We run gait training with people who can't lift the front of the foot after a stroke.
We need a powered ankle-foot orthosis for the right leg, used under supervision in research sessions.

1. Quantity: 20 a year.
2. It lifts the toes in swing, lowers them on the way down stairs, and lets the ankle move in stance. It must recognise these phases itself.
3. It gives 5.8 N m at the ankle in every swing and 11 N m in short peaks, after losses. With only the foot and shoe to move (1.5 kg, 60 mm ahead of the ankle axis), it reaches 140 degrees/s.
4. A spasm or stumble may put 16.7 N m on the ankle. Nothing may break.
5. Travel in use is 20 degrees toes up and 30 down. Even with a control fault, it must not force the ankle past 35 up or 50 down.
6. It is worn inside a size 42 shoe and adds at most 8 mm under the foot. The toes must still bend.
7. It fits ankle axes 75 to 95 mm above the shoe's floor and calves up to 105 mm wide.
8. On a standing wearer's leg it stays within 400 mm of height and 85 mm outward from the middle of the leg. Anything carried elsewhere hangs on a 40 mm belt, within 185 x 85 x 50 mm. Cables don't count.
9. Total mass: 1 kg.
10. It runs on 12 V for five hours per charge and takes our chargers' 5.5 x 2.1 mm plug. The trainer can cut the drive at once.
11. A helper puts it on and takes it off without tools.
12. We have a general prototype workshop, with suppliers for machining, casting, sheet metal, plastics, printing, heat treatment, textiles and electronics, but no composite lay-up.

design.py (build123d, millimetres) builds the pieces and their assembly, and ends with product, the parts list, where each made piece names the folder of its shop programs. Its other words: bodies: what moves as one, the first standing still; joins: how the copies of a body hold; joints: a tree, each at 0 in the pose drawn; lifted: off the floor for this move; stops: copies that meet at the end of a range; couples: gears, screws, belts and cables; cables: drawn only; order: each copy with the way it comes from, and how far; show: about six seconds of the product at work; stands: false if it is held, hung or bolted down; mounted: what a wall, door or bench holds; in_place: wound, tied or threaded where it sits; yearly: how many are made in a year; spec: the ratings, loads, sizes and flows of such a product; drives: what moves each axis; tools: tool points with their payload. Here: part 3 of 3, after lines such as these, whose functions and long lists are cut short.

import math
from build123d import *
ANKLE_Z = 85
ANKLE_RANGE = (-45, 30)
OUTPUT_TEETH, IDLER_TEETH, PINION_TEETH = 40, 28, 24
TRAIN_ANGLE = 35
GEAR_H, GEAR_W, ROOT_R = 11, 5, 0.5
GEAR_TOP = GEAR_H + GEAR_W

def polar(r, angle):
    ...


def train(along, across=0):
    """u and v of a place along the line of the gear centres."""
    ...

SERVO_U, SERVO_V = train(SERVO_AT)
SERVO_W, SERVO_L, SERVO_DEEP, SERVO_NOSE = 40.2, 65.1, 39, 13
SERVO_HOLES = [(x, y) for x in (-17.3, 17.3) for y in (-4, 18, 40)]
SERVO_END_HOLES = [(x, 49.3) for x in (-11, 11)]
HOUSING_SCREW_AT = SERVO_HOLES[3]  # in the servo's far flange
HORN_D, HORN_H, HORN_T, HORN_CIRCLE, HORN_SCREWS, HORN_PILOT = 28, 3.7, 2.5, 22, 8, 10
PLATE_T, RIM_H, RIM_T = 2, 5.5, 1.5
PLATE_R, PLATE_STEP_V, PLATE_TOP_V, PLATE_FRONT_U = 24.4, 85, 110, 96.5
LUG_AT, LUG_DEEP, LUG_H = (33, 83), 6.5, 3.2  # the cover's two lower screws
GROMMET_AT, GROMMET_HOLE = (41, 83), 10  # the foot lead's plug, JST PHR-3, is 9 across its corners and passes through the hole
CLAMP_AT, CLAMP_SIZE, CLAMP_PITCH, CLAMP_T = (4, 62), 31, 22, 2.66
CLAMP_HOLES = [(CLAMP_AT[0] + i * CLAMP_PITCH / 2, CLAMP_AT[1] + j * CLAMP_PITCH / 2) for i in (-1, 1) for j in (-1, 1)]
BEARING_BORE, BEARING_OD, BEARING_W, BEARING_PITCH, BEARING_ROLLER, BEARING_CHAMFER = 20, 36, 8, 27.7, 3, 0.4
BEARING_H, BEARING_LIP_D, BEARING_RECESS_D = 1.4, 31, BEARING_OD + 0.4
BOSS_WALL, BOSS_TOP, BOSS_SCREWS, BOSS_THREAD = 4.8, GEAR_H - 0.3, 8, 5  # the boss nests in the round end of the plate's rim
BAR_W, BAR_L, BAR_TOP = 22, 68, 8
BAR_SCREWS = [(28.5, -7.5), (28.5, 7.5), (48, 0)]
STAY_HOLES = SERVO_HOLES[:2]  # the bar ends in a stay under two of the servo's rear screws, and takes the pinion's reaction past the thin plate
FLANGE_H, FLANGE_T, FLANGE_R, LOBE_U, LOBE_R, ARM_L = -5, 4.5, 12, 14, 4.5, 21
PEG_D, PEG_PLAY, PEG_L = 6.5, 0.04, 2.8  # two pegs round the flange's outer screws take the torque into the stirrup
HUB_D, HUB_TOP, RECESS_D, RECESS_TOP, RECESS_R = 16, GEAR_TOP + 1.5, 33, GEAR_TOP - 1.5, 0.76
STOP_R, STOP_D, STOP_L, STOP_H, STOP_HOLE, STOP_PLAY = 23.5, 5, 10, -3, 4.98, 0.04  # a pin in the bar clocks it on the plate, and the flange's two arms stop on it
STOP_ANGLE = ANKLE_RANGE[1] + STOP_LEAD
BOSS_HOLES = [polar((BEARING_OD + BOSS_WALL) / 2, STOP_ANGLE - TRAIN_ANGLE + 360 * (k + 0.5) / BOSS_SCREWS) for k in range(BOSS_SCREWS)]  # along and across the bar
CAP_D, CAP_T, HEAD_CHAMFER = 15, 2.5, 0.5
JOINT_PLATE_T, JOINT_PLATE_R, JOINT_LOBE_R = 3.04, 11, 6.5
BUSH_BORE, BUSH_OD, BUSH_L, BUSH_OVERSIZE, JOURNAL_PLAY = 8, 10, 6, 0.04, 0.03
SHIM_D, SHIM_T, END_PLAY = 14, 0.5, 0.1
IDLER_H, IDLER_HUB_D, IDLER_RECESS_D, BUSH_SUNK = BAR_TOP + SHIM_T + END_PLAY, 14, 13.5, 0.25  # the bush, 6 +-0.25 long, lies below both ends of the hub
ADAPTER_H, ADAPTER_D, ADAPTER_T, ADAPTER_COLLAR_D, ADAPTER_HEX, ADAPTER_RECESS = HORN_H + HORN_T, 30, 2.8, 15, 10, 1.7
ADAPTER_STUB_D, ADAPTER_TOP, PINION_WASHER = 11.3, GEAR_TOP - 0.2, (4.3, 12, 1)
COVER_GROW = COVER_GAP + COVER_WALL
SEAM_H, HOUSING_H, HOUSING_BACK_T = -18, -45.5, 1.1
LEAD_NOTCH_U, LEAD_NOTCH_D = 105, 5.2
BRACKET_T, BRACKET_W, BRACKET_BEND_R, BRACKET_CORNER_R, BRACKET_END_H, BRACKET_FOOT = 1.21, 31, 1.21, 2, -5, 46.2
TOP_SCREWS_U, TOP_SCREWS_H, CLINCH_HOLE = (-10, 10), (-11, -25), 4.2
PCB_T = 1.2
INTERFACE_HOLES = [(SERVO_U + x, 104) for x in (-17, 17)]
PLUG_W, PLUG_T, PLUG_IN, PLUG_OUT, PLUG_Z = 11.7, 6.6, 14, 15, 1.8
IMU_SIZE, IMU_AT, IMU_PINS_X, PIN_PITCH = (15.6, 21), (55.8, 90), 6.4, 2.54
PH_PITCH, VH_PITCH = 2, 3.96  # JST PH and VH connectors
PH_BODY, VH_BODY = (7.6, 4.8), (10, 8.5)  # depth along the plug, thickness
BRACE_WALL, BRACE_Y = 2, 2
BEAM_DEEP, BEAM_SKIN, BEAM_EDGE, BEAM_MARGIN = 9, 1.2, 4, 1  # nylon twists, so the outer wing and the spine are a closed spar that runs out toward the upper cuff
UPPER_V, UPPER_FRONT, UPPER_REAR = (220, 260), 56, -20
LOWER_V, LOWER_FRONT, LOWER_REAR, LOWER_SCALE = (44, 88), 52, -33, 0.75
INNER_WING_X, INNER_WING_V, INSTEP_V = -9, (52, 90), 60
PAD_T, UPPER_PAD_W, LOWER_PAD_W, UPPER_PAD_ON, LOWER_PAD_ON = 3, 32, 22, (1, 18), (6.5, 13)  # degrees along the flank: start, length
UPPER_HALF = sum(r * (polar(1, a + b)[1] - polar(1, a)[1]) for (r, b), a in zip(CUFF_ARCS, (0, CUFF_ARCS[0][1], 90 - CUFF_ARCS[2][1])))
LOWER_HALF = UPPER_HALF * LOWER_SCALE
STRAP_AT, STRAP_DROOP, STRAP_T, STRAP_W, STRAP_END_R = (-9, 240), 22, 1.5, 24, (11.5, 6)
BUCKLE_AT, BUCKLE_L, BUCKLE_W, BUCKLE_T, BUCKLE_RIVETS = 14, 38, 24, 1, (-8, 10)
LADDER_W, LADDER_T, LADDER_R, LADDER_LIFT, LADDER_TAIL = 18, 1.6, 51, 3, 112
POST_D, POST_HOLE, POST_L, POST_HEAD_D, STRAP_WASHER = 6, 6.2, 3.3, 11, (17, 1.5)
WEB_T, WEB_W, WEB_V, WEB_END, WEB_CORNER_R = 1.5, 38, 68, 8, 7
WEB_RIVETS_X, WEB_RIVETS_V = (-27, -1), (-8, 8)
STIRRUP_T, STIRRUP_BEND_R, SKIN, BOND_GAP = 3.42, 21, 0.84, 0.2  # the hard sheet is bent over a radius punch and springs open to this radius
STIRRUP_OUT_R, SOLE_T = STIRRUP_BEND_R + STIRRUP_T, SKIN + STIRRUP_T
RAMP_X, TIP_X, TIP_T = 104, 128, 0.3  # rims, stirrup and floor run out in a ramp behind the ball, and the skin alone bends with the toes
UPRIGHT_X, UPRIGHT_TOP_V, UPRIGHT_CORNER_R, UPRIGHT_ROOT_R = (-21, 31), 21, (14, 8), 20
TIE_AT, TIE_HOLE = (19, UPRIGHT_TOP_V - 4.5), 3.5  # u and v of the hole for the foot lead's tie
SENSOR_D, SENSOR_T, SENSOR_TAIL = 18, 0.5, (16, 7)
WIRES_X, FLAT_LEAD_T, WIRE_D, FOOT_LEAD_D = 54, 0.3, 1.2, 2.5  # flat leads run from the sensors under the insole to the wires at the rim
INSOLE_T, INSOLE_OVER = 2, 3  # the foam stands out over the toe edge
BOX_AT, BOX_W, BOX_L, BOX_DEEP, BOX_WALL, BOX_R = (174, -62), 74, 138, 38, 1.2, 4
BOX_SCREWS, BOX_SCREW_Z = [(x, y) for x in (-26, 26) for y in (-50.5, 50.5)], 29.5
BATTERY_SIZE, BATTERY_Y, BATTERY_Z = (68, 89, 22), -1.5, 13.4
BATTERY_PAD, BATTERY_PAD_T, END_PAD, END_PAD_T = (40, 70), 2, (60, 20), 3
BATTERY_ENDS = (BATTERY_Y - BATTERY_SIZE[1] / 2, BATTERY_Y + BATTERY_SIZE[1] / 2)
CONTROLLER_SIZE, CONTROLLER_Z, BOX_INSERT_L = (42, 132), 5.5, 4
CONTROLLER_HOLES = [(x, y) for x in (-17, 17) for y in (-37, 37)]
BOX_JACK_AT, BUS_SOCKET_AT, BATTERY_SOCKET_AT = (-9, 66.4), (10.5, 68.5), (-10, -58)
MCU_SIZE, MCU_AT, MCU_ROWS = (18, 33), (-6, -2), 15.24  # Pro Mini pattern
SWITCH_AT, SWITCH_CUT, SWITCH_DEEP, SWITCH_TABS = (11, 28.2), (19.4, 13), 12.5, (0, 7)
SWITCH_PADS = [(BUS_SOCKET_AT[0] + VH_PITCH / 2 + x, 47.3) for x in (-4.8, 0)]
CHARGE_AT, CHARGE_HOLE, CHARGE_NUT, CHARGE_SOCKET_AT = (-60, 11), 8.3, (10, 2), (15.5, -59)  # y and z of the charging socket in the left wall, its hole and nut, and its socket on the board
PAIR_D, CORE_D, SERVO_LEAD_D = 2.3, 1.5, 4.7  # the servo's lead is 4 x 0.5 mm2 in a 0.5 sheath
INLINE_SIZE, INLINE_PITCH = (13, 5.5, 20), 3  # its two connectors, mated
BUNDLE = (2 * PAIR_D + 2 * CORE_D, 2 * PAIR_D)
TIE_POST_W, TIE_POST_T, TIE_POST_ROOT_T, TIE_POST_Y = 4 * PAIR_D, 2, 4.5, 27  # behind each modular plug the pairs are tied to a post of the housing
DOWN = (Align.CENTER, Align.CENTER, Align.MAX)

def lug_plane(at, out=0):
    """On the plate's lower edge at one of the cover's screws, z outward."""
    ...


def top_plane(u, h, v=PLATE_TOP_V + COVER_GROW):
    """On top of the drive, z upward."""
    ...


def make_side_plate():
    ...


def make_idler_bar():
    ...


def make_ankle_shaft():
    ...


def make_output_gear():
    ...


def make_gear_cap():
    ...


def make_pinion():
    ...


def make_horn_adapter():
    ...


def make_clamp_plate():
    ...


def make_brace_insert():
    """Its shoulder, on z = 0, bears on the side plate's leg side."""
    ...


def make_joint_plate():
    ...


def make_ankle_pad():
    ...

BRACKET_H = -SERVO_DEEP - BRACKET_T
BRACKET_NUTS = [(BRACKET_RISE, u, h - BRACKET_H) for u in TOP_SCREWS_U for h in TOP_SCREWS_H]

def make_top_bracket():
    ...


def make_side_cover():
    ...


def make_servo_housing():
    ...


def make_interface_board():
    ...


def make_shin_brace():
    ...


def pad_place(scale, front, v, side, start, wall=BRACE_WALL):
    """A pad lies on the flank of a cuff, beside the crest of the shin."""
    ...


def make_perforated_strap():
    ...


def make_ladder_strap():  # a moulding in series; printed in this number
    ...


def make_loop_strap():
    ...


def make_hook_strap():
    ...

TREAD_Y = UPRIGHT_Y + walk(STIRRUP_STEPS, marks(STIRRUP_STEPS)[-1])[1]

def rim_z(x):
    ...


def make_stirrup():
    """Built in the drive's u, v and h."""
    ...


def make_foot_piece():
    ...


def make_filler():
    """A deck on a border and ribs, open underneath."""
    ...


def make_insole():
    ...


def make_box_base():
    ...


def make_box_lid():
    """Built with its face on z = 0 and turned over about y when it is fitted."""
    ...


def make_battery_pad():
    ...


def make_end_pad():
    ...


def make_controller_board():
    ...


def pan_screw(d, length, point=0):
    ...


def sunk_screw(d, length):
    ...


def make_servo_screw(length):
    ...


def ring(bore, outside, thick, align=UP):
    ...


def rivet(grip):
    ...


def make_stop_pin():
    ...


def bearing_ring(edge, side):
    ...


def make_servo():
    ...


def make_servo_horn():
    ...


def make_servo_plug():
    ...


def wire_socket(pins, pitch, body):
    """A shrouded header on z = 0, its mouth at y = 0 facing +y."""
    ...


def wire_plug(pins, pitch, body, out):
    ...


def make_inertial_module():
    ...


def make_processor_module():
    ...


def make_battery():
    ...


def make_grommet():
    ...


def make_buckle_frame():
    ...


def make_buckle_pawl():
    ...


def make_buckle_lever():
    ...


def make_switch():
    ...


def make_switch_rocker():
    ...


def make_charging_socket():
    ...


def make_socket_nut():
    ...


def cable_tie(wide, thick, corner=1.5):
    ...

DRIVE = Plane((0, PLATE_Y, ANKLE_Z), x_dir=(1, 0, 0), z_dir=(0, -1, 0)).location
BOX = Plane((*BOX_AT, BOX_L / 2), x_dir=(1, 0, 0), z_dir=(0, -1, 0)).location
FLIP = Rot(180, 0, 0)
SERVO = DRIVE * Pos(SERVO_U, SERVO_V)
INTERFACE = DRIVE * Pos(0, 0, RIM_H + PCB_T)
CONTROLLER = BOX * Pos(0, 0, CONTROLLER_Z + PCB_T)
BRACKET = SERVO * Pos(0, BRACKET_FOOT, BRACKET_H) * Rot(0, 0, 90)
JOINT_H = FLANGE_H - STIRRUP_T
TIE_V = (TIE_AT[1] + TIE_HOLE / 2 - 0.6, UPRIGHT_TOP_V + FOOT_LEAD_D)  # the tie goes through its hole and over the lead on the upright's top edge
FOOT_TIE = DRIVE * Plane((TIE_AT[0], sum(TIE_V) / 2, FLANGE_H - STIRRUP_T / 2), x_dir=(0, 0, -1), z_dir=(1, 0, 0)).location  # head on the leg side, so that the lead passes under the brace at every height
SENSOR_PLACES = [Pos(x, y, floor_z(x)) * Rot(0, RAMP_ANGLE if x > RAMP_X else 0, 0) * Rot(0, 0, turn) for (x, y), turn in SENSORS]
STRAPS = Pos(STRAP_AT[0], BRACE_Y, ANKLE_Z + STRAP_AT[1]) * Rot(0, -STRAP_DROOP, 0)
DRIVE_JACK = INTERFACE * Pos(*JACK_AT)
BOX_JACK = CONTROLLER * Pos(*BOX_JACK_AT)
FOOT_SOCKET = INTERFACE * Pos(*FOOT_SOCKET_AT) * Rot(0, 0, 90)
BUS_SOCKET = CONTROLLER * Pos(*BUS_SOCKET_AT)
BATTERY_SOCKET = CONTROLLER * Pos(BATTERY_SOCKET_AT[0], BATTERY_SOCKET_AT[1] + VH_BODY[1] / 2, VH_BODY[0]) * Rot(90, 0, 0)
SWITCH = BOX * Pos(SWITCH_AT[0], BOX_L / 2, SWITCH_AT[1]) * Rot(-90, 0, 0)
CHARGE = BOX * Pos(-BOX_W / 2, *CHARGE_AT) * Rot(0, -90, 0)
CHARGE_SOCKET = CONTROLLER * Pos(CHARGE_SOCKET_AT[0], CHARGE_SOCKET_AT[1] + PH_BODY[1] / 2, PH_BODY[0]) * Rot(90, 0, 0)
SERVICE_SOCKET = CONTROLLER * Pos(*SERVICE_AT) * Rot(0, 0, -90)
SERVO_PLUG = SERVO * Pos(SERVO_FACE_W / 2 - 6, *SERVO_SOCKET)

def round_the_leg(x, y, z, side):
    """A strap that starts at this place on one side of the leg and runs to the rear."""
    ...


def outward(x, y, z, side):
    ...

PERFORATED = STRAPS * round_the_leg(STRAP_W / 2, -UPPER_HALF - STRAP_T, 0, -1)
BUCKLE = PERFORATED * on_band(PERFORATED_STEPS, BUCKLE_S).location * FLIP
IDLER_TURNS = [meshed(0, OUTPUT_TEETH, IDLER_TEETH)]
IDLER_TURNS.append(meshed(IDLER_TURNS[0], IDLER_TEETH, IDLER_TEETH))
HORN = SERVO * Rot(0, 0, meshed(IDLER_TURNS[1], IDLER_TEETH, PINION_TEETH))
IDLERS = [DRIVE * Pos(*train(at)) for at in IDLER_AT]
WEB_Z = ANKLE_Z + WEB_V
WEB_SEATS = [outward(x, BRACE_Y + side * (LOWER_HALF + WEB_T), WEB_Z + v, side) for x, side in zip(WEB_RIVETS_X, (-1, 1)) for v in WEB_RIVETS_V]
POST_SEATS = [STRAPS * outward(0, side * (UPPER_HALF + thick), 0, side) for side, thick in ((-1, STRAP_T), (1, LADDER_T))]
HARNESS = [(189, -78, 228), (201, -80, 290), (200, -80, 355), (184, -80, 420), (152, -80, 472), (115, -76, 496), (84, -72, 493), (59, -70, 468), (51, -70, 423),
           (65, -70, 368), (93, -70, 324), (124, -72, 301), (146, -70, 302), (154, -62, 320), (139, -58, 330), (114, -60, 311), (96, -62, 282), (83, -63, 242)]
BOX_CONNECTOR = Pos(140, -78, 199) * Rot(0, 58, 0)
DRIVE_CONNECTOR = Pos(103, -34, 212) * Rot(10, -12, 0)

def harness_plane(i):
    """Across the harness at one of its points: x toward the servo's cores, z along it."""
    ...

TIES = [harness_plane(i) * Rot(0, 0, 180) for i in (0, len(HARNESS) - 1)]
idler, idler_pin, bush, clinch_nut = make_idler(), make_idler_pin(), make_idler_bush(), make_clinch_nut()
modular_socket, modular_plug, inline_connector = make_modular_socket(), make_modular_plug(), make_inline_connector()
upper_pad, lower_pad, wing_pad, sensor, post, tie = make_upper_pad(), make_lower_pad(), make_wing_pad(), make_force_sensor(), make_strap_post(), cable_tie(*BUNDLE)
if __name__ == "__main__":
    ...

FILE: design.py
    large_washer, shim, strap_washer = ring(3.2, 9, 0.8), ring(BUSH_BORE, SHIM_D, SHIM_T), ring(4.3, *STRAP_WASHER)
    brace_insert, box_insert, servo_screw, stay_screw = make_brace_insert(), ring(2.5, 3.5, BOX_INSERT_L, DOWN), make_servo_screw(6), make_servo_screw(12)
    m2x6, m25x5, m3x5, m3x6, m4x6 = pan_screw(2, 6), pan_screw(2.5, 5), pan_screw(3, 5), pan_screw(3, 6), pan_screw(4, 6)
    box_screw, horn_screw, clamp_screw, ankle_screw = pan_screw(2.9, 19, 2.3), sunk_screw(2.5, 5), sunk_screw(3, 10), sunk_screw(4, 10)
    boss_screw, plug_tie = sunk_screw(2, 6), cable_tie(TIE_POST_W, TIE_POST_T + PAIR_D, 0.1)
    buckle_rivet, web_rivet = rivet(BUCKLE_T + STRAP_T), rivet(BRACE_WALL + WEB_T + 0.8)
    assembly = Compound(children=[
        Pos(0, 0, ANKLE_Z) * make_shin_brace(),  # Shin brace-1
        *[DRIVE * Pos(*p) * brace_insert for p in CLAMP_HOLES],  # Brace insert
        *[pad_place(1, UPPER_FRONT, sum(UPPER_V) / 2, side, UPPER_PAD_ON[0]) * upper_pad for side in (-1, 1)],  # Upper pad
        *[pad_place(LOWER_SCALE, LOWER_FRONT, (INSTEP_V + LOWER_V[1]) / 2, side, LOWER_PAD_ON[0], wall) * lower_pad for side, wall in ((-1, BEAM_DEEP), (1, BRACE_WALL))],  # Lower pad
        *[outward(x, BRACE_Y + side * (LOWER_HALF - BRACE_WALL), WEB_Z, -side) * wing_pad for x, side in zip(WEB_RIVETS_X, (-1, 1))],  # Wing pad
        PERFORATED * make_perforated_strap(),  # Perforated strap-1
        STRAPS * round_the_leg(LADDER_W / 2, UPPER_HALF + LADDER_T, 0, 1) * make_ladder_strap(),  # Ladder strap-1
        BUCKLE * make_buckle_frame(),  # Buckle frame-1
        BUCKLE * make_buckle_pawl(),  # Buckle pawl-1
        BUCKLE * make_buckle_lever(),  # Buckle lever-1
        *[BUCKLE * Pos(x, 0, BUCKLE_T) * buckle_rivet for x in BUCKLE_RIVETS],  # Buckle rivet
        *[STRAPS * outward(0, side * (UPPER_HALF - BRACE_WALL), 0, -side) * post for side in (-1, 1)],  # Strap post
        *[seat * strap_washer for seat in POST_SEATS],  # Strap washer
        *[seat * Pos(0, 0, STRAP_WASHER[1]) * m4x6 for seat in POST_SEATS],  # Strap screw
        round_the_leg(WEB_RIVETS_X[0] + WEB_END, BRACE_Y - LOWER_HALF - WEB_T, WEB_Z, -1) * make_hook_strap(),  # Hook strap-1
        round_the_leg(WEB_RIVETS_X[1] + WEB_END, BRACE_Y + LOWER_HALF + WEB_T, WEB_Z, 1) * make_loop_strap(),  # Loop strap-1
        *[seat * large_washer for seat in (*WEB_SEATS, *[place * FLIP for place in IDLERS])],  # Large washer
        *[seat * Pos(0, 0, 0.8) * web_rivet for seat in WEB_SEATS],  # Strap rivet
        DRIVE * make_side_plate(),  # Side plate-1
        DRIVE * Pos(*CLAMP_AT, PLATE_T) * make_clamp_plate(),  # Clamp plate-1
        *[DRIVE * Pos(*p, PLATE_T + CLAMP_T) * clamp_screw for p in CLAMP_HOLES],  # Clamp screw
        DRIVE * Pos(*GROMMET_AT) * make_grommet(),  # Grommet-1
        DRIVE * Rot(0, 0, TRAIN_ANGLE) * make_idler_bar(),  # Idler bar-1
        *[DRIVE * Pos(*train(*p)) * FLIP * m3x6 for p in BAR_SCREWS],  # Bar screw
        *[DRIVE * Pos(*train(*p)) * FLIP * boss_screw for p in BOSS_HOLES],  # Boss screw
        DRIVE * Pos(0, 0, BEARING_H) * bearing_ring(BEARING_OD, 1),  # Bearing outer ring-1
        DRIVE * Pos(0, 0, BEARING_H) * bearing_ring(BEARING_BORE, -1),  # Bearing inner ring-1
        DRIVE * make_ankle_shaft(),  # Ankle shaft-1
        DRIVE * Pos(*polar(STOP_R, STOP_ANGLE), STOP_H) * make_stop_pin(),  # Stop pin-1
        DRIVE * make_output_gear(),  # Output gear-1
        DRIVE * Pos(0, 0, HUB_TOP) * make_gear_cap(),  # Gear cap-1
        DRIVE * Pos(0, 0, HUB_TOP + CAP_T) * ankle_screw,  # Ankle screw-1
        DRIVE * Pos(0, 0, JOINT_H) * FLIP * make_joint_plate(),  # Joint plate-1
        *[DRIVE * Pos(u, 0, JOINT_H - JOINT_PLATE_T) * FLIP * ankle_screw for u in (-LOBE_U, LOBE_U)],  # Ankle screw
        DRIVE * Pos(0, 0, JOINT_H - JOINT_PLATE_T) * FLIP * sunk_screw(4, 12),  # Middle screw-1
        DRIVE * Pos(0, 0, JOINT_H - JOINT_PLATE_T) * FLIP * make_ankle_pad(),  # Ankle pad-1
        DRIVE * make_stirrup(),  # Stirrup-1
        Pos(0, 0, 0) * make_foot_piece(),  # Foot piece-1
        Pos(0, 0, SKIN) * make_filler(),  # Filler-1
        *[place * sensor for place in SENSOR_PLACES],  # Force sensor
        Pos(0, 0, 0) * make_insole(),  # Insole-1
        *[place * Rot(0, 0, turn) * idler for place, turn in zip(IDLERS, IDLER_TURNS)],  # Idler
        *[place * Pos(0, 0, IDLER_H + BUSH_SUNK) * bush for place in IDLERS],  # Idler bush
        *[place * Pos(0, 0, BAR_TOP) * shim for place in IDLERS],  # Shim
        *[place * Rot(0, 0, -TRAIN_ANGLE) * idler_pin for place in IDLERS],  # Idler pin
        *[place * FLIP * Pos(0, 0, 0.8) * m3x5 for place in IDLERS],  # Pin screw
        SERVO * make_servo(),  # Servo-1
        HORN * make_servo_horn(),  # Servo horn-1
        *[SERVO * Pos(*p, PLATE_T) * servo_screw for p in SERVO_HOLES if p not in STAY_HOLES],  # Servo screw
        *[SERVO * Pos(*p, BAR_TOP) * stay_screw for p in STAY_HOLES],  # Stay screw
        SERVO_PLUG * make_servo_plug(),  # Servo plug-1
        HORN * make_horn_adapter(),  # Horn adapter-1
        *[HORN * Pos(*polar(HORN_CIRCLE / 2, 360 * k / HORN_SCREWS), ADAPTER_H + ADAPTER_T) * horn_screw for k in range(HORN_SCREWS)],  # Horn screw
        HORN * make_pinion(),  # Pinion-1
        HORN * Pos(0, 0, GEAR_TOP) * ring(*PINION_WASHER),  # Pinion washer-1
        HORN * Pos(0, 0, GEAR_TOP + PINION_WASHER[2]) * m4x6,  # Pinion screw-1
        BRACKET * make_top_bracket(),  # Top bracket-1
        *[BRACKET * Pos(x - BRACKET_T, y, z) * Rot(0, -90, 0) * clinch_nut for x, y, z in BRACKET_NUTS],  # Clinch nut
        *[SERVO * Pos(*p, BRACKET_H) * FLIP * m25x5 for p in SERVO_END_HOLES],  # Bracket screw
        DRIVE * Pos(0, 0, RIM_H) * make_interface_board(),  # Interface board-1
        *[INTERFACE * Pos(*p) * m3x6 for p in INTERFACE_HOLES],  # Nylon screw
        *[place * modular_socket for place in (DRIVE_JACK, BOX_JACK)],  # Modular socket
        *[place * modular_plug for place in (DRIVE_JACK, BOX_JACK)],  # Modular plug
        INTERFACE * Pos(*IMU_AT) * make_inertial_module(),  # Inertial module-1
        FOOT_SOCKET * wire_socket(3, PH_PITCH, PH_BODY),  # Foot socket-1
        FOOT_SOCKET * wire_plug(3, PH_PITCH, PH_BODY, 2),  # Foot plug-1
        DRIVE * make_side_cover(),  # Side cover-1
        DRIVE * make_servo_housing(),  # Servo housing-1
        *[DRIVE * lug_plane(at, COVER_GROW).location * m2x6 for at in LUG_AT],  # Edge screw
        *[DRIVE * top_plane(SERVO_U + u, h).location * m25x5 for h in TOP_SCREWS_H for u in TOP_SCREWS_U],  # Top screw
        SERVO * Pos(*HOUSING_SCREW_AT, HOUSING_H) * FLIP * pan_screw(2.5, 10),  # Housing screw-1
        BOX * make_box_base(),  # Box base-1
        BOX * Pos(0, 0, BOX_DEEP) * Rot(0, 180, 0) * make_box_lid(),  # Box lid-1
        *[BOX * Pos(*p, BOX_SCREW_Z) * box_screw for p in BOX_SCREWS],  # Box screw
        *[BOX * Pos(*p, CONTROLLER_Z) * box_insert for p in CONTROLLER_HOLES],  # Box insert
        BOX * Pos(0, 0, CONTROLLER_Z) * make_controller_board(),  # Controller board-1
        *[CONTROLLER * Pos(*p) * m25x5 for p in CONTROLLER_HOLES],  # Board screw
        CONTROLLER * Pos(*MCU_AT) * make_processor_module(),  # Processor module-1
        BUS_SOCKET * wire_socket(4, VH_PITCH, VH_BODY),  # Bus socket-1
        BUS_SOCKET * wire_plug(4, VH_PITCH, VH_BODY, 5),  # Bus plug-1
        BATTERY_SOCKET * wire_socket(2, VH_PITCH, VH_BODY),  # Battery socket-1
        BATTERY_SOCKET * wire_plug(2, VH_PITCH, VH_BODY, 4),  # Battery plug-1
        CHARGE_SOCKET * wire_socket(2, PH_PITCH, PH_BODY),  # Charge lead socket-1
        CHARGE_SOCKET * wire_plug(2, PH_PITCH, PH_BODY, 2),  # Charge lead plug-1
        SERVICE_SOCKET * wire_socket(4, PH_PITCH, PH_BODY),  # Service socket-1
        BOX * Pos(0, BATTERY_Y, BATTERY_Z) * make_battery(),  # Battery-1
        BOX * Pos(0, BATTERY_ENDS[1], BATTERY_Z + BATTERY_SIZE[2] / 2) * Rot(-90, 0, 0) * make_end_pad(),  # End pad-1
        BOX * Pos(0, 0, BOX_DEEP - BOX_WALL - BATTERY_PAD_T) * make_battery_pad(),  # Battery pad-1
        SWITCH * make_switch(),  # Power switch-1
        SWITCH * make_switch_rocker(),  # Switch rocker-1
        CHARGE * make_charging_socket(),  # Charging socket-1
        CHARGE * Pos(0, 0, -BOX_WALL - CHARGE_NUT[1]) * make_socket_nut(),  # Socket nut-1
        *[place * inline_connector for place in (BOX_CONNECTOR, DRIVE_CONNECTOR)],  # Inline connector
        *[place * tie for place in TIES],  # Cable tie
        *[place * Pos(0, TIE_POST_Y, (PAIR_D - TIE_POST_T) / 2) * Rot(90, 0, 0) * plug_tie for place in (DRIVE_JACK, BOX_JACK)],  # Plug tie
        DRIVE * top_plane(LEAD_NOTCH_U, SEAM_H, PLATE_TOP_V - 1.2).location * cable_tie(SERVO_LEAD_D, SERVO_LEAD_D),  # Relief tie-1
        FOOT_TIE * cable_tie(STIRRUP_T, TIE_V[1] - TIE_V[0], 0.1),  # Foot tie-1
    ])


# ---- Product
def copies(name, count, first=1):
    return [f"{name}-{k}" for k in range(first, first + count)]


def made(name, material, finish, **more):
    return {name: {"folder": name.lower().replace(" ", "_"), "material": material, "finish": finish, **more}}


def unit(name, finish, grams, material="PA6", **more):
    return {"bought": name, "finish": finish, "material": material, "grams": grams, **more}


def tapped(d, pitch, holes, z0, z1):
    return [{"male": False, "d": d, "pitch": pitch, "from": [x, y, z0], "to": [x, y, z1]} for x, y in holes]


def spot(place, *p):
    return [round(c, 2) for c in (place * Pos(*p)).position]


def way(place, *d):
    return [round(c, 3) for c in (place * Pos(*d)).position - place.position]


def via(place, p, d, body="shank"):
    return [body, spot(place, *p), way(place, *d)]


def put(names, source, travel=40):
    return {"put": [names] if isinstance(names, str) else names, "from": source, "travel": travel}


WORLD = Location()
OUTSIDE, LEG_SIDE, ABOVE, BELOW, AHEAD, BEHIND = [0, -1, 0], [0, 1, 0], [0, 0, 1], [0, 0, -1], [1, 0, 0], [-1, 0, 0]
SERVO_NAME = "smart servo MX-106R, RS-485, 12 V 5.2 A, 225:1 gearbox, 8.4 N m, 45 rpm, 12-bit encoder"
BUCKLE_NAME = "ratchet buckle for an 18 mm ladder strap"
BEARING_NAME = "crossed roller bearing 20 x 36 x 8, split inner ring, 3.1 kN"
SWITCH_NAME = "snap-in on-off switch, single pole, 10 A at 12 V, for a 19.4 x 13 opening"
RATIO = OUTPUT_TEETH / PINION_TEETH


def harness(x, y):
    return [via(harness_plane(i), (x, y, 0), (0, 0, 1)) for i in range(len(HARNESS))]


def signal_pair(k):
    """From plug to plug; behind each plug the pairs lie side by side on the post, under its tie."""
    x, mouth, row, side = (1.5 - k) * PAIR_D, (PLUG_OUT, PLUG_Z + PLUG_T / 2), k // 2, k % 2 - 0.5
    post = TIE_POST_Y, PAIR_D / 2
    return [via(BOX_JACK, (x, *mouth), (0, 1, -0.2)), via(BOX_JACK, (x, *post), (0, 1, 0)), via(WORLD, (180 - 2 * k - k * k, -75, 194), (0.3, -0.1, 1)),
            *harness((row + 0.5) * PAIR_D - BUNDLE[0] / 2, side * PAIR_D), via(DRIVE_JACK, (-x, *post), (0, -1, 0)), via(DRIVE_JACK, (-x, *mouth), (0, -1, 0.2))]


def servo_core(k):
    row, side = k // 2, k % 2 - 0.5
    return [via(BOX_CONNECTOR, ((1.5 - k) * INLINE_PITCH, 0, INLINE_SIZE[2]), (0, 0, 1)), *harness(BUNDLE[0] / 2 + (row - 1.5) * CORE_D, side * CORE_D),
            via(DRIVE_CONNECTOR, ((k - 1.5) * INLINE_PITCH, 0, INLINE_SIZE[2]), (0, 0, -1))]


def on_rim(x, angle, lift):
    """A place over the inside of the stirrup's bilge, so many degrees up from the tread, and the way up there."""
    c, s = polar(1, angle)
    r = STIRRUP_BEND_R - lift
    return via(WORLD, (x, TREAD_Y - r * s, SOLE_T + STIRRUP_BEND_R - r * c), (0, -c, s), "foot")


def rim_angle(x):
    """How far up the inside of the bilge the rim's edge lies."""
    return math.degrees(math.acos(1 - (rim_z(x) - SOLE_T) / STIRRUP_BEND_R))


def flat_lead(k):
    """From a sensor's tail over the stirrup's tread, under the insole, and up the rim."""
    x, lift, way_in = WIRES_X + (2 * k - 1) * WIRE_D, FLAT_LEAD_T / 2, 1 - 2 * k
    along = [via(WORLD, (at, TREAD_Y + 5, SOLE_T + lift), (way_in, 0, 0), "foot") for at in ((6, RAMP_X - 1)[k], x - 5 * way_in)]
    return [via(SENSOR_PLACES[k], (SENSOR_TAIL[0], 0, lift), (1, 0, 0), "foot"), *along, *[on_rim(x, rim_angle(WIRES_X) * i / 3, lift) for i in range(4)]]


def sensor_wire(k):
    """From the end of a flat lead over the rim and up into the sleeve."""
    shift = (k - 1.5) * WIRE_D
    way_up = [((WIRES_X + shift - 4, -41, 22), (-0.6, -0.3, 0.7)), ((38 + shift, -44, 38), (0, -0.1, 1)), ((43 + 0.8 * shift, -44, 63), (0.1, 0, 1))]
    return [on_rim(WIRES_X + shift, rim_angle(WIRES_X), WIRE_D / 2), *[via(WORLD, p, d, "foot") for p, d in way_up]]


def foot_lead():
    """From the sleeve through the tie on the upright, in a bight that rolls as the ankle turns, and through the grommet to a loop in reserve for the three heights."""
    u, v, h = TIE_AT[0], UPRIGHT_TOP_V + FOOT_LEAD_D / 2, FLANGE_H - STIRRUP_T / 2
    on_foot = [((44, 5, h), (0, 1, 0)), ((u + 4, v, h), (-1, 0, 0)), ((u - 8, v, h), (-1, 0, 0))]
    on_shank = [((1, 32, h), (0, 1, 0)), ((11, 41.5, -6), (1, 0, 0.1)), ((27, 42, -4), (1, 0.4, 0)), ((40, 60, -5), (0.1, 1, -0.1)), ((41, 74, -8.5), (0, 1, 0)), ((*GROMMET_AT, -1.5), (0, 0, 1)), ((*GROMMET_AT, 3.5), (0, 0, 1)),
                ((31, 82, 12), (-1, -0.1, 0)), ((-5, 81, 9), (-1, 0, 0)), ((-19, 63, 8), (0, -1, 0)), ((2, 42, 8), (1, 0, 0)), ((27, 60, 9), (0.5, 1, 0))]
    return [*[via(DRIVE, p, d, "foot") for p, d in on_foot], *[via(DRIVE, p, d) for p, d in on_shank], via(FOOT_SOCKET, (0, 2, PH_BODY[1] / 2), (0, -1, 0))]


def battery_wire(x):
    y, top = BATTERY_SOCKET_AT[1], CONTROLLER_Z + PCB_T + VH_BODY[0] + 4
    return [via(BOX, (x, BATTERY_ENDS[0], 28), (0, -1, 0)), via(BOX, (x, y + 6.5, 28), (0, -1, 0)), via(BOX, (x, y, top), (0, 0, -1))]


def charge_wire(k):
    """From the charging socket along the end wall, behind the battery's plug."""
    return [via(CHARGE, (0, -2 * k, -13), (0, 0, -1)), via(BOX, (-17, -63 - 0.8 * k, 19), (0.4, -0.2, 1)), via(BOX, (-6, -64.5, 26 + k), (1, 0, 0)),
            via(BOX, (9, -62, 26 + k), (1, 0.3, 0)), via(CHARGE_SOCKET, (k * PH_PITCH / 2, 2, PH_BODY[1] / 2), (0, -1, 0))]


def switch_wire(k):
    """From a tab of the switch to the board, in a loop that lets the lid be laid aside."""
    x, y, z = SWITCH_AT[0] + SWITCH_TABS[k], BOX_L / 2 - SWITCH_DEEP - 5, SWITCH_AT[1] + 2.4 * k
    loop = [((x, y, z), (-1, 0, 0.4 * k)), ((0, 52, 29 + 4 * k), (-1, 0.3, 0)), ((-13, 64, 29 + 3 * k), (-1, 0, 0)), ((-20, 57, 26 + 3 * k), (0, -1, -0.3)),
            ((-12, 49, 23 + 2.5 * k), (1, 0, -0.1)), ((1 + 4 * k, 48, 21 + k), (1, 0, -0.5))]
    return [*[via(BOX, p, d) for p, d in loop], via(CONTROLLER, (*SWITCH_PADS[k], 0), (0, 0, -1))]


product = {
    "name": "Powered ankle-foot orthosis",
    "yearly": 20,
    "pieces": {
        **made("Shin brace", "PA12", "#1f2022 paint"),
        **made("Foot piece", "PA12", "#2b2c2e paint"),
        **made("Stirrup", "aluminium 7075-T6", "#2b2c2e paint"),
        **made("Upper pad", "foam", "black foam"),
        **made("Lower pad", "foam", "black foam"),
        **made("Wing pad", "foam", "black foam"),
        **made("Ankle pad", "foam", "black foam"),
        **made("Filler", "PA12", "#2c2e31 plastic"),
        **made("Insole", "foam", "black foam"),
        **made("Perforated strap", "PP", "black plastic", flexible=True),
        **made("Ladder strap", "PA12", "#2c2e31 plastic", flexible=True),
        **made("Loop strap", "fabric", "black fabric"),
        **made("Hook strap", "fabric", "black fabric"),
        **made("Side plate", "aluminium 7075-T6", "#6c7072 anodised aluminium"),
        **made("Clamp plate", "aluminium 6061-T6", "aluminium"),
        **made("Brace insert", "aluminium 7075-T6", "aluminium"),
        **made("Idler bar", "aluminium 7075-T6", "aluminium"),
        **made("Ankle shaft", "aluminium 7075-T6", "aluminium"),
        **made("Output gear", "case-hardening steel 16MnCr5", "bright steel"),
        **made("Gear cap", "aluminium 7075-T6", "aluminium"),
        **made("Joint plate", "aluminium 6061-T6", "aluminium"),
        **made("Idler", "case-hardening steel 16MnCr5", "bright steel"),
        **made("Idler pin", "case-hardening steel 16MnCr5", "bright steel"),
        **made("Pinion", "case-hardening steel 16MnCr5", "bright steel"),
        **made("Horn adapter", "aluminium 7075-T6", "black anodised aluminium"),
        **made("Top bracket", "aluminium 5052-H32", "aluminium"),
        **made("Interface board", "FR4", "#22252a plastic"),
        **made("Side cover", "PA12", "#f1f3f0 plastic"),
        **made("Servo housing", "PA12", "#f1f3f0 plastic"),
        **made("Box base", "PA12", "#c4c3b2 paint"),
        **made("Box lid", "PA12", "#c4c3b2 paint"),
        **made("Controller board", "FR4", "green plastic"),
        **made("Battery pad", "foam", "black foam"),
        **made("End pad", "foam", "black foam"),
        "Servo": unit(SERVO_NAME, "black plastic", 147, threads=tapped(2.5, 0.45, SERVO_HOLES, 0, -5.5) + tapped(2.5, 0.45, SERVO_HOLES + SERVO_END_HOLES, -SERVO_DEEP, 5.5 - SERVO_DEEP)),
        "Servo horn": unit(SERVO_NAME, "black anodised aluminium", 6, "aluminium 6061-T6",
                           threads=tapped(2.5, 0.45, [polar(HORN_CIRCLE / 2, 360 * k / HORN_SCREWS) for k in range(HORN_SCREWS)], ADAPTER_H, HORN_H)),
        "Servo plug": unit("4-pin servo bus plug, keyed, 2.5 mm pitch", "white plastic", 0.5),

        "Bearing outer ring": unit(BEARING_NAME, "ground steel", 23.6, "bearing steel"),
        "Bearing inner ring": unit(BEARING_NAME, "ground steel", 16.4, "bearing steel"),
        "Idler bush": unit("wrapped composite bush 8 x 10 x 6, ISO 3547", "tin-plated steel", 1.3, "mild steel strip with sintered bronze and PTFE lining"),
        "Shim": unit("shim ring 8 x 14 x 0.5, steel, DIN 988", "steel", 0.41, "steel strip, cold rolled"),
        "Stop pin": {"bought": "ISO2338 5x10"},
        "Buckle frame": unit(BUCKLE_NAME, "aluminium", 6, "aluminium 5052-H32"),
        "Buckle pawl": unit(BUCKLE_NAME, "#8e9396 plastic", 4),
        "Buckle lever": unit(BUCKLE_NAME, "#a9826f anodised aluminium", 7, "aluminium 6061-T6"),
        "Buckle rivet": {"bought": "RIVET 3x2.5", "material": "aluminium 1050-H14", "finish": "aluminium"},
        "Strap rivet": {"bought": "RIVET 3x4.3", "material": "aluminium 1050-H14", "finish": "aluminium"},
        "Strap post": unit("sleeve nut M4 x 3.3, flat head 11, hexagon socket, stainless", "stainless steel", 1.4, "stainless steel 304", threads=tapped(4, 0.7, [(0, 0)], -POST_L, 0.3)),
        "Strap washer": unit("nylon washer M4, 17 x 1.5, black", "black plastic", 0.4),
        "Strap screw": {"bought": "ISO7045 M4x6", "finish": "stainless steel"},
        "Large washer": unit("large or penny washer ISO7093 M3, 9 x 0.8, zinc steel", "zinc steel", 0.35, "mild steel S235"),
        "Clamp screw": {"bought": "ISO10642 M3x10", "finish": "stainless steel"},
        "Bar screw": {"bought": "ISO7045 M3x6"},
        "Boss screw": {"bought": "ISO10642 M2x6"},
        "Ankle screw": {"bought": "ISO10642 M4x10", "finish": "stainless steel"},
        "Middle screw": {"bought": "ISO10642 M4x12", "finish": "stainless steel"},
        "Pin screw": {"bought": "ISO7045 M3x5"},
        "Servo screw": {"bought": "ISO4762 M2.5x6", "finish": "stainless steel"},
        "Stay screw": {"bought": "ISO4762 M2.5x12", "finish": "stainless steel"},
        "Horn screw": {"bought": "ISO10642 M2.5x5", "finish": "stainless steel"},
        "Pinion washer": unit("large or penny washer ISO7093 M4, 12 x 1, zinc steel", "zinc steel", 0.77, "mild steel S235"),
        "Pinion screw": {"bought": "ISO7045 M4x6"},
        "Bracket screw": {"bought": "ISO7045 M2.5x5"},
        "Nylon screw": {"bought": "ISO7045 M3x6", "material": "PA6", "finish": "white plastic"},
        "Edge screw": {"bought": "ISO7045 M2x6"},
        "Top screw": {"bought": "ISO7045 M2.5x5"},
        "Clinch nut": {"bought": "CLINCH M2.5"},
        "Housing screw": {"bought": "ISO7045 M2.5x10"},
        "Box screw": {"bought": "TAPPING 2.9x19"},
        "Box insert": {"bought": "INSERT M2.5x4"},
        "Board screw": {"bought": "ISO7045 M2.5x5"},
        "Grommet": unit("slit rubber grommet for a 10 mm hole, 10 x 2.5, 2 mm panel", "black rubber", 0.6, "rubber"),
        "Force sensor": unit("force-sensing resistor FSR 402 Short, 18 mm, 5 V", "#3c4a3c plastic", 0.3, "PET"),
        "Inertial module": unit("six-axis inertial sensor module MPU-6050, I2C, 5 V", "#24507c plastic", 1.5, "FR4"),
        "Processor module": unit("microcontroller module Pro Mini, ATmega328P, 5 V 16 MHz", "#24507c plastic", 2, "FR4"),
        "Modular socket": unit("shielded RJ45 socket 8P8C for boards, 1.5 A", "nickel", 3.5),
        "Modular plug": unit("RJ45 plug 8P8C with boot", "black plastic", 2, "PC"),
        "Foot socket": unit("JST PH connector pair, 3 pins, 2 A", "white plastic", 0.3),
        "Foot plug": unit("JST PH connector pair, 3 pins, 2 A", "white plastic", 0.2),
        "Bus socket": unit("JST VH connector pair, 4 pins, 10 A", "white plastic", 1.5),
        "Bus plug": unit("JST VH connector pair, 4 pins, 10 A", "white plastic", 1.2),
        "Battery socket": unit("JST VH connector pair, 2 pins, 10 A", "white plastic", 0.8),
        "Battery plug": unit("JST VH connector pair, 2 pins, 10 A", "white plastic", 0.6),
        "Charge lead socket": unit("JST PH connector pair, 2 pins, 2 A", "white plastic", 0.2),
        "Charge lead plug": unit("JST PH connector pair, 2 pins, 2 A", "white plastic", 0.1),
        "Service socket": unit("JST PH side-entry header, 4 pins, 2 A", "white plastic", 0.4),
        "Inline connector": unit("wire-to-wire connector, 4 pins at 3 mm pitch, latched, 8.5 A", "#efe6d6 plastic", 2.5),
        "Cable tie": unit("cable tie 2.5 x 100, nylon, 80 N", "black plastic", 0.2, flexible=True),
        "Plug tie": unit("releasable cable tie 2.5 x 100, nylon, 80 N", "black plastic", 0.1, flexible=True),
        "Relief tie": unit("cable tie 2.5 x 100, nylon, 80 N", "black plastic", 0.1, flexible=True),
        "Foot tie": unit("cable tie 2.5 x 100, nylon, 80 N", "black plastic", 0.1, flexible=True),
        "Battery": unit("lithium polymer battery pack 12 V 1800 mAh in a hard case, with protection board and thermistor", "#2a55a0 plastic", 300, "ABS"),
        "Power switch": unit(SWITCH_NAME, "black plastic", 3),
        "Switch rocker": unit(SWITCH_NAME, "black plastic", 1),
        "Charging socket": {"bought": "JACK 5.5x2.1"},
        "Socket nut": unit("panel nut M8 x 1, 10 across flats, 2 thick, nickel-plated brass", "nickel", 0.6, "brass C360", threads=tapped(8, 1, [(0, 0)], 0, CHARGE_NUT[1])),
    },
    "bodies": {
        "shank": ["Shin brace-1"],
        "foot": ["Foot piece-1", "Stirrup-1", "Filler-1", "Insole-1", *copies("Force sensor", 2), "Foot tie-1", "Joint plate-1", "Ankle pad-1", "Ankle shaft-1", "Output gear-1", "Gear cap-1",
                 *copies("Ankle screw", 3), "Middle screw-1", "Bearing inner ring-1"],
        "rear idler": ["Idler-1", "Idler bush-1"],
        "front idler": ["Idler-2", "Idler bush-2"],
        "pinion": ["Servo horn-1", "Horn adapter-1", "Pinion-1", "Pinion screw-1", "Pinion washer-1", *copies("Horn screw", HORN_SCREWS)],
    },
    "joins": [
        *[[c, "Shin brace-1", "glue"] for c in copies("Brace insert", 4)],  # in epoxy, with the side plate as their jig
        *[[c, "Shin brace-1", "glue"] for c in copies("Upper pad", 2) + copies("Lower pad", 2) + copies("Wing pad", 2)],
        *[[c, "Stirrup-1", "glue"] for c in ["Foot piece-1", "Insole-1", *copies("Force sensor", 2)]],
        *[[c, "Filler-1", "glue"] for c in ("Foot piece-1", "Insole-1")],
        ["Ankle pad-1", "Joint plate-1", "glue"],
        ["Insole-1", "Foot piece-1", "glue"],
        ["Stop pin-1", "Idler bar-1", "press"],
        ["Bearing outer ring-1", "Idler bar-1", "glue"],  # retaining compound
        ["Output gear-1", "Ankle shaft-1", "glue"],  # retaining compound of medium strength in both hexagons, which a puller frees
        ["Pinion-1", "Horn adapter-1", "glue"],
        *[[f"Idler bush-{k}", f"Idler-{k}", "press"] for k in (1, 2)],
        *[[c, "Top bracket-1", "press"] for c in copies("Clinch nut", 4)],  # the sheet flows into a groove of the nut
        *[[c, "Interface board-1", "solder"] for c in ("Modular socket-1", "Inertial module-1", "Foot socket-1")],
        *[[c, "Controller board-1", "solder"] for c in ("Modular socket-2", "Processor module-1", "Bus socket-1", "Battery socket-1", "Charge lead socket-1", "Service socket-1")],
        *[[f"Modular plug-{k}", f"Modular socket-{k}", "snap"] for k in (1, 2)],
        *[[c, "Box base-1", "press"] for c in copies("Box insert", 4)],  # knurled, and melted in with a hot tip
        ["Servo plug-1", "Servo-1", "press"],
        ["Buckle pawl-1", "Ladder strap-1", "snap"],
        ["Hook strap-1", "Loop strap-1", "sew"],  # hook-and-loop tape, pressed shut and peeled open by hand
        ["Plug tie-1", "Side cover-1", "tie"],
        ["Plug tie-2", "Box base-1", "tie"],
        ["Power switch-1", "Box lid-1", "snap"],
        ["Battery pad-1", "Box lid-1", "glue"],
        ["End pad-1", "Battery-1", "glue"],
    ],
    "joints": [
        {"name": "ankle", "type": "hinge", "on": "shank", "moves": "foot", "at": spot(DRIVE, 0, 0, BEARING_H + BEARING_W / 2), "axis": OUTSIDE, "range": list(ANKLE_RANGE), "lifted": True},
        {"name": "rear idler", "type": "hinge", "on": "shank", "moves": "rear idler", "at": spot(IDLERS[0], 0, 0, GEAR_H), "axis": OUTSIDE},
        {"name": "front idler", "type": "hinge", "on": "shank", "moves": "front idler", "at": spot(IDLERS[1], 0, 0, GEAR_H), "axis": OUTSIDE},
        {"name": "servo output", "type": "hinge", "on": "shank", "moves": "pinion", "at": spot(SERVO, 0, 0, 0), "axis": OUTSIDE},
    ],
    "stops": [{"joint": "ankle", "at": end, "between": ["Ankle shaft-1", "Stop pin-1"]} for end in ANKLE_RANGE],
    "couples": [
        {"follows": "rear idler", "drive": "ankle", "ratio": -OUTPUT_TEETH / IDLER_TEETH, "between": ["Idler-1", "Output gear-1"]},
        {"follows": "front idler", "drive": "rear idler", "ratio": -1, "between": ["Idler-2", "Idler-1"]},
        {"follows": "servo output", "drive": "front idler", "ratio": -IDLER_TEETH / PINION_TEETH, "between": ["Pinion-1", "Idler-2"]},
    ],
    "drives": [{"joint": "ankle", "by": ["Servo-1", "Servo horn-1"], "rated": 5.8, "peak": round(8.4 * RATIO, 1), "speed": round(45 * 6 / RATIO), "brake": False}],
    "tools": [{"on": "Foot piece-1", "at": [60, 0, SOLE_T + INSOLE_T], "payload_kg": 1.5}],  # a foot and its shoe
    # 12 V rail: the pack, 5.5 A at most, through the battery plug, a 6.3 A fuse and the power switch, which cuts the drive, to the bus plug and the regulator.
    # Servo, with its own driver and encoder: 12 V, 5.2 A at stall, and the RS-485 pair from the transceiver, by the four-core lead of 0.5 mm2 and its 8.5 A connectors.
    # 5 V rail: the regulator on the controller board, 0.1 A, for processor, transceiver and sounder, and by the four pairs for the interface board.
    # Inertial module: 5 V and I2C by the four pairs; the interface board shifts the bus to 3.3 V.
    # Service socket: ground, serial out and in, and reset of the processor, for a USB serial lead.
    # Force sensors: their 5 V wires join in the sleeve; the three-core foot lead goes to dividers on the interface board, and the pairs on to two analogue inputs.
    # Charging socket: 12.6 V, 1 A, by its own plug through a diode and a 2 A fuse to the pack, ahead of the switch. There is no brake and no fan.
    "cables": [
        *[{"d": PAIR_D, "finish": "black rubber", "through": signal_pair(k)} for k in range(4)],
        {"d": SERVO_LEAD_D, "finish": "black rubber", "through": [
            via(BUS_SOCKET, (0, 5, VH_BODY[1] / 2), (0, 1, 0)), via(WORLD, (168, -78, 159), (-1, 0, 0)), via(WORLD, (142, -78, 159), (-1, 0, 0.1)),
            via(WORLD, (127, -78, 177), (0, 0, 1)), via(BOX_CONNECTOR, (0, 0, 0), (0, 0, 1))]},
        *[{"d": CORE_D, "finish": "black rubber", "through": servo_core(k)} for k in range(4)],
        {"d": SERVO_LEAD_D, "finish": "black rubber", "through": [
            via(DRIVE_CONNECTOR, (0, 0, 0), (0, 0, -1)), *[via(DRIVE, (LEAD_NOTCH_U, PLATE_TOP_V + v, SEAM_H), (0, -1, 0)) for v in (3, -3)],
            via(DRIVE, (LEAD_NOTCH_U, PLATE_TOP_V - 10, SEAM_H - 1), (0, -1, -0.25)), via(SERVO_PLUG, (8.5, 0, 0), (-1, 0, 0))]},
        *[{"d": FLAT_LEAD_T, "finish": "#b9772e plastic", "through": flat_lead(k)} for k in (0, 1)],
        *[{"d": WIRE_D, "finish": "#d9cf8a plastic" if k in (1, 2) else "black plastic", "through": sensor_wire(k)} for k in range(4)],
        {"d": 5, "finish": "black rubber", "through": [via(WORLD, (43, -44, 62), (0.1, 0, 1), "foot"), foot_lead()[0]]},
        {"d": FOOT_LEAD_D, "finish": "black rubber", "through": foot_lead()},
        *[{"d": 2, "finish": finish, "through": battery_wire(BATTERY_SOCKET_AT[0] + side * VH_PITCH / 2)} for side, finish in ((1, "red plastic"), (-1, "black plastic"))],
        *[{"d": 1.4, "finish": finish, "through": charge_wire(k)} for k, finish in ((1, "red plastic"), (-1, "black plastic"))],
        *[{"d": 2, "finish": "red plastic", "through": switch_wire(k)} for k in (0, 1)],
    ],
    "order": [
        put("Side plate-1", OUTSIDE),
        put(["Servo-1", "Servo horn-1"], LEG_SIDE, 60), put(copies("Servo screw", 4), OUTSIDE),
        {"group": "bracket", "steps": [put("Top bracket-1", OUTSIDE), put(copies("Clinch nut", 4), BELOW, 20)]},
        put("@bracket", LEG_SIDE, 60), put(copies("Bracket screw", 2), LEG_SIDE),
        put("Horn adapter-1", OUTSIDE), put(copies("Horn screw", HORN_SCREWS), OUTSIDE),
        {"group": "bar", "steps": [put("Idler bar-1", OUTSIDE), put(["Bearing outer ring-1", "Bearing inner ring-1"], LEG_SIDE), put("Stop pin-1", LEG_SIDE)]},
        put("@bar", OUTSIDE), put(copies("Stay screw", 2), OUTSIDE), put(copies("Shim", 2), OUTSIDE),
        *[step for k in (2, 1) for step in (
            {"group": f"idler {k}", "steps": [put(f"Idler-{k}", OUTSIDE), put(f"Idler bush-{k}", OUTSIDE)]}, put(f"@idler {k}", OUTSIDE))],
        put(copies("Idler pin", 2), OUTSIDE), put(copies("Large washer", 2, 5), LEG_SIDE), put(copies("Pin screw", 2), LEG_SIDE),
        put(copies("Boss screw", BOSS_SCREWS), LEG_SIDE), put(copies("Bar screw", 3), LEG_SIDE), put("Grommet-1", OUTSIDE),
        put("Pinion-1", OUTSIDE), put("Pinion washer-1", OUTSIDE), put("Pinion screw-1", OUTSIDE),
        put("Ankle shaft-1", LEG_SIDE, 70),
        put("Output gear-1", OUTSIDE), put("Gear cap-1", OUTSIDE), put("Ankle screw-1", OUTSIDE),
        {"group": "brace", "steps": [
            put("Shin brace-1", ABOVE), put(copies("Brace insert", 4), LEG_SIDE, 30), put(copies("Upper pad", 2) + copies("Lower pad", 2), BEHIND, 100),
            put("Hook strap-1", OUTSIDE, 100), put(copies("Large washer", 2), OUTSIDE), put(copies("Strap rivet", 2), OUTSIDE),
            put("Loop strap-1", BEHIND, 100), put(copies("Large washer", 2, 3), LEG_SIDE), put(copies("Strap rivet", 2, 3), LEG_SIDE),
            put("Wing pad-1", LEG_SIDE, 20), put("Wing pad-2", OUTSIDE, 20)]},
        {"put": ["@brace"], "path": [[0, 3, 0], [-120, 3, 0]]},
        put("Clamp plate-1", OUTSIDE), put(copies("Clamp screw", 4), OUTSIDE),
        {"group": "foot", "steps": [put("Foot piece-1", ABOVE), put("Stirrup-1", ABOVE, 80), put("Filler-1", ABOVE), put(copies("Force sensor", 2), ABOVE), put("Insole-1", ABOVE, 120)]},
        {"put": ["@foot"], "path": [[0, 2 * PEG_L, 0], [0, 2 * PEG_L, -120]]},
        put("Joint plate-1", LEG_SIDE, 120), put([*copies("Ankle screw", 2, 2), "Middle screw-1"], LEG_SIDE, 120), put("Ankle pad-1", LEG_SIDE, 120), {"put": ["Foot tie-1"], "in_place": "tied"},
        {"group": "interface", "steps": [put("Interface board-1", OUTSIDE), put(["Modular socket-1", "Inertial module-1"], OUTSIDE), put(["Foot socket-1", "Foot plug-1"], OUTSIDE)]},
        put("@interface", OUTSIDE), put(copies("Nylon screw", 2), OUTSIDE), put("Servo plug-1", AHEAD, 100), {"put": ["Relief tie-1"], "in_place": "tied"},
        put("Servo housing-1", AHEAD, 130), put("Side cover-1", OUTSIDE, 60),
        put(copies("Top screw", 4), ABOVE, 30), put("Housing screw-1", LEG_SIDE, 20), put(copies("Edge screw", 2), way(DRIVE, *train(0, -1), 0), 20),
        {"group": "calf strap", "steps": [put("Perforated strap-1", OUTSIDE), put(["Buckle frame-1", "Buckle pawl-1", "Buckle lever-1"], way(BUCKLE, 0, 0, 1)),
                                          put(copies("Buckle rivet", 2), way(BUCKLE, 0, 0, -1), 20)]},
        put("@calf strap", OUTSIDE), put("Ladder strap-1", way(BUCKLE, 1, 0, 0), 130),
        put("Strap post-1", LEG_SIDE, 30), put("Strap post-2", OUTSIDE, 30), put("Strap washer-1", OUTSIDE), put("Strap washer-2", LEG_SIDE), put("Strap screw-1", OUTSIDE), put("Strap screw-2", LEG_SIDE),
        {"group": "box", "steps": [
            put("Box base-1", OUTSIDE), put(copies("Box insert", 4), OUTSIDE), put("Charging socket-1", BEHIND), put("Socket nut-1", AHEAD, 14),
            {"group": "controller", "steps": [put("Controller board-1", OUTSIDE), put(["Modular socket-2", "Processor module-1"], OUTSIDE), put(["Bus socket-1", "Service socket-1"], OUTSIDE),
                                              put(["Battery socket-1", "Battery plug-1"], OUTSIDE), put(["Charge lead socket-1", "Charge lead plug-1"], OUTSIDE)]},
            put("@controller", OUTSIDE), put(copies("Board screw", 4), OUTSIDE),
            {"group": "pack", "steps": [put("Battery-1", OUTSIDE), put("End pad-1", ABOVE)]}, put("@pack", OUTSIDE),
            {"group": "lid", "steps": [put("Box lid-1", OUTSIDE), put("Battery pad-1", LEG_SIDE), put(["Power switch-1", "Switch rocker-1"], ABOVE)]},
            put("@lid", OUTSIDE), put(copies("Box screw", 4), OUTSIDE), put("Bus plug-1", ABOVE)]},
        put("@box", AHEAD, 80), put(copies("Modular plug", 2), ABOVE), put(copies("Inline connector", 2), OUTSIDE),
        {"put": copies("Cable tie", 2) + copies("Plug tie", 2), "in_place": "tied"},
    ],
    "show": [{"move": {"ankle": angle}, "seconds": seconds} for angle, seconds in ((-15, 0.7), (12, 0.7), (0, 0.6), (-15, 0.7), (20, 0.9), (-30, 1.5), (0, 0.9))],
    "stands": False,
    "mounted": ["Shin brace-1", "Box base-1"],  # nothing is bolted down: the brace is strapped to the leg, and the box is worn at the waist
    "spec": {"grams": 1000, "volts": 12, "run_hours": 5, "loads": [{"joint": "ankle", "newton_metres": 16.7}]},
}
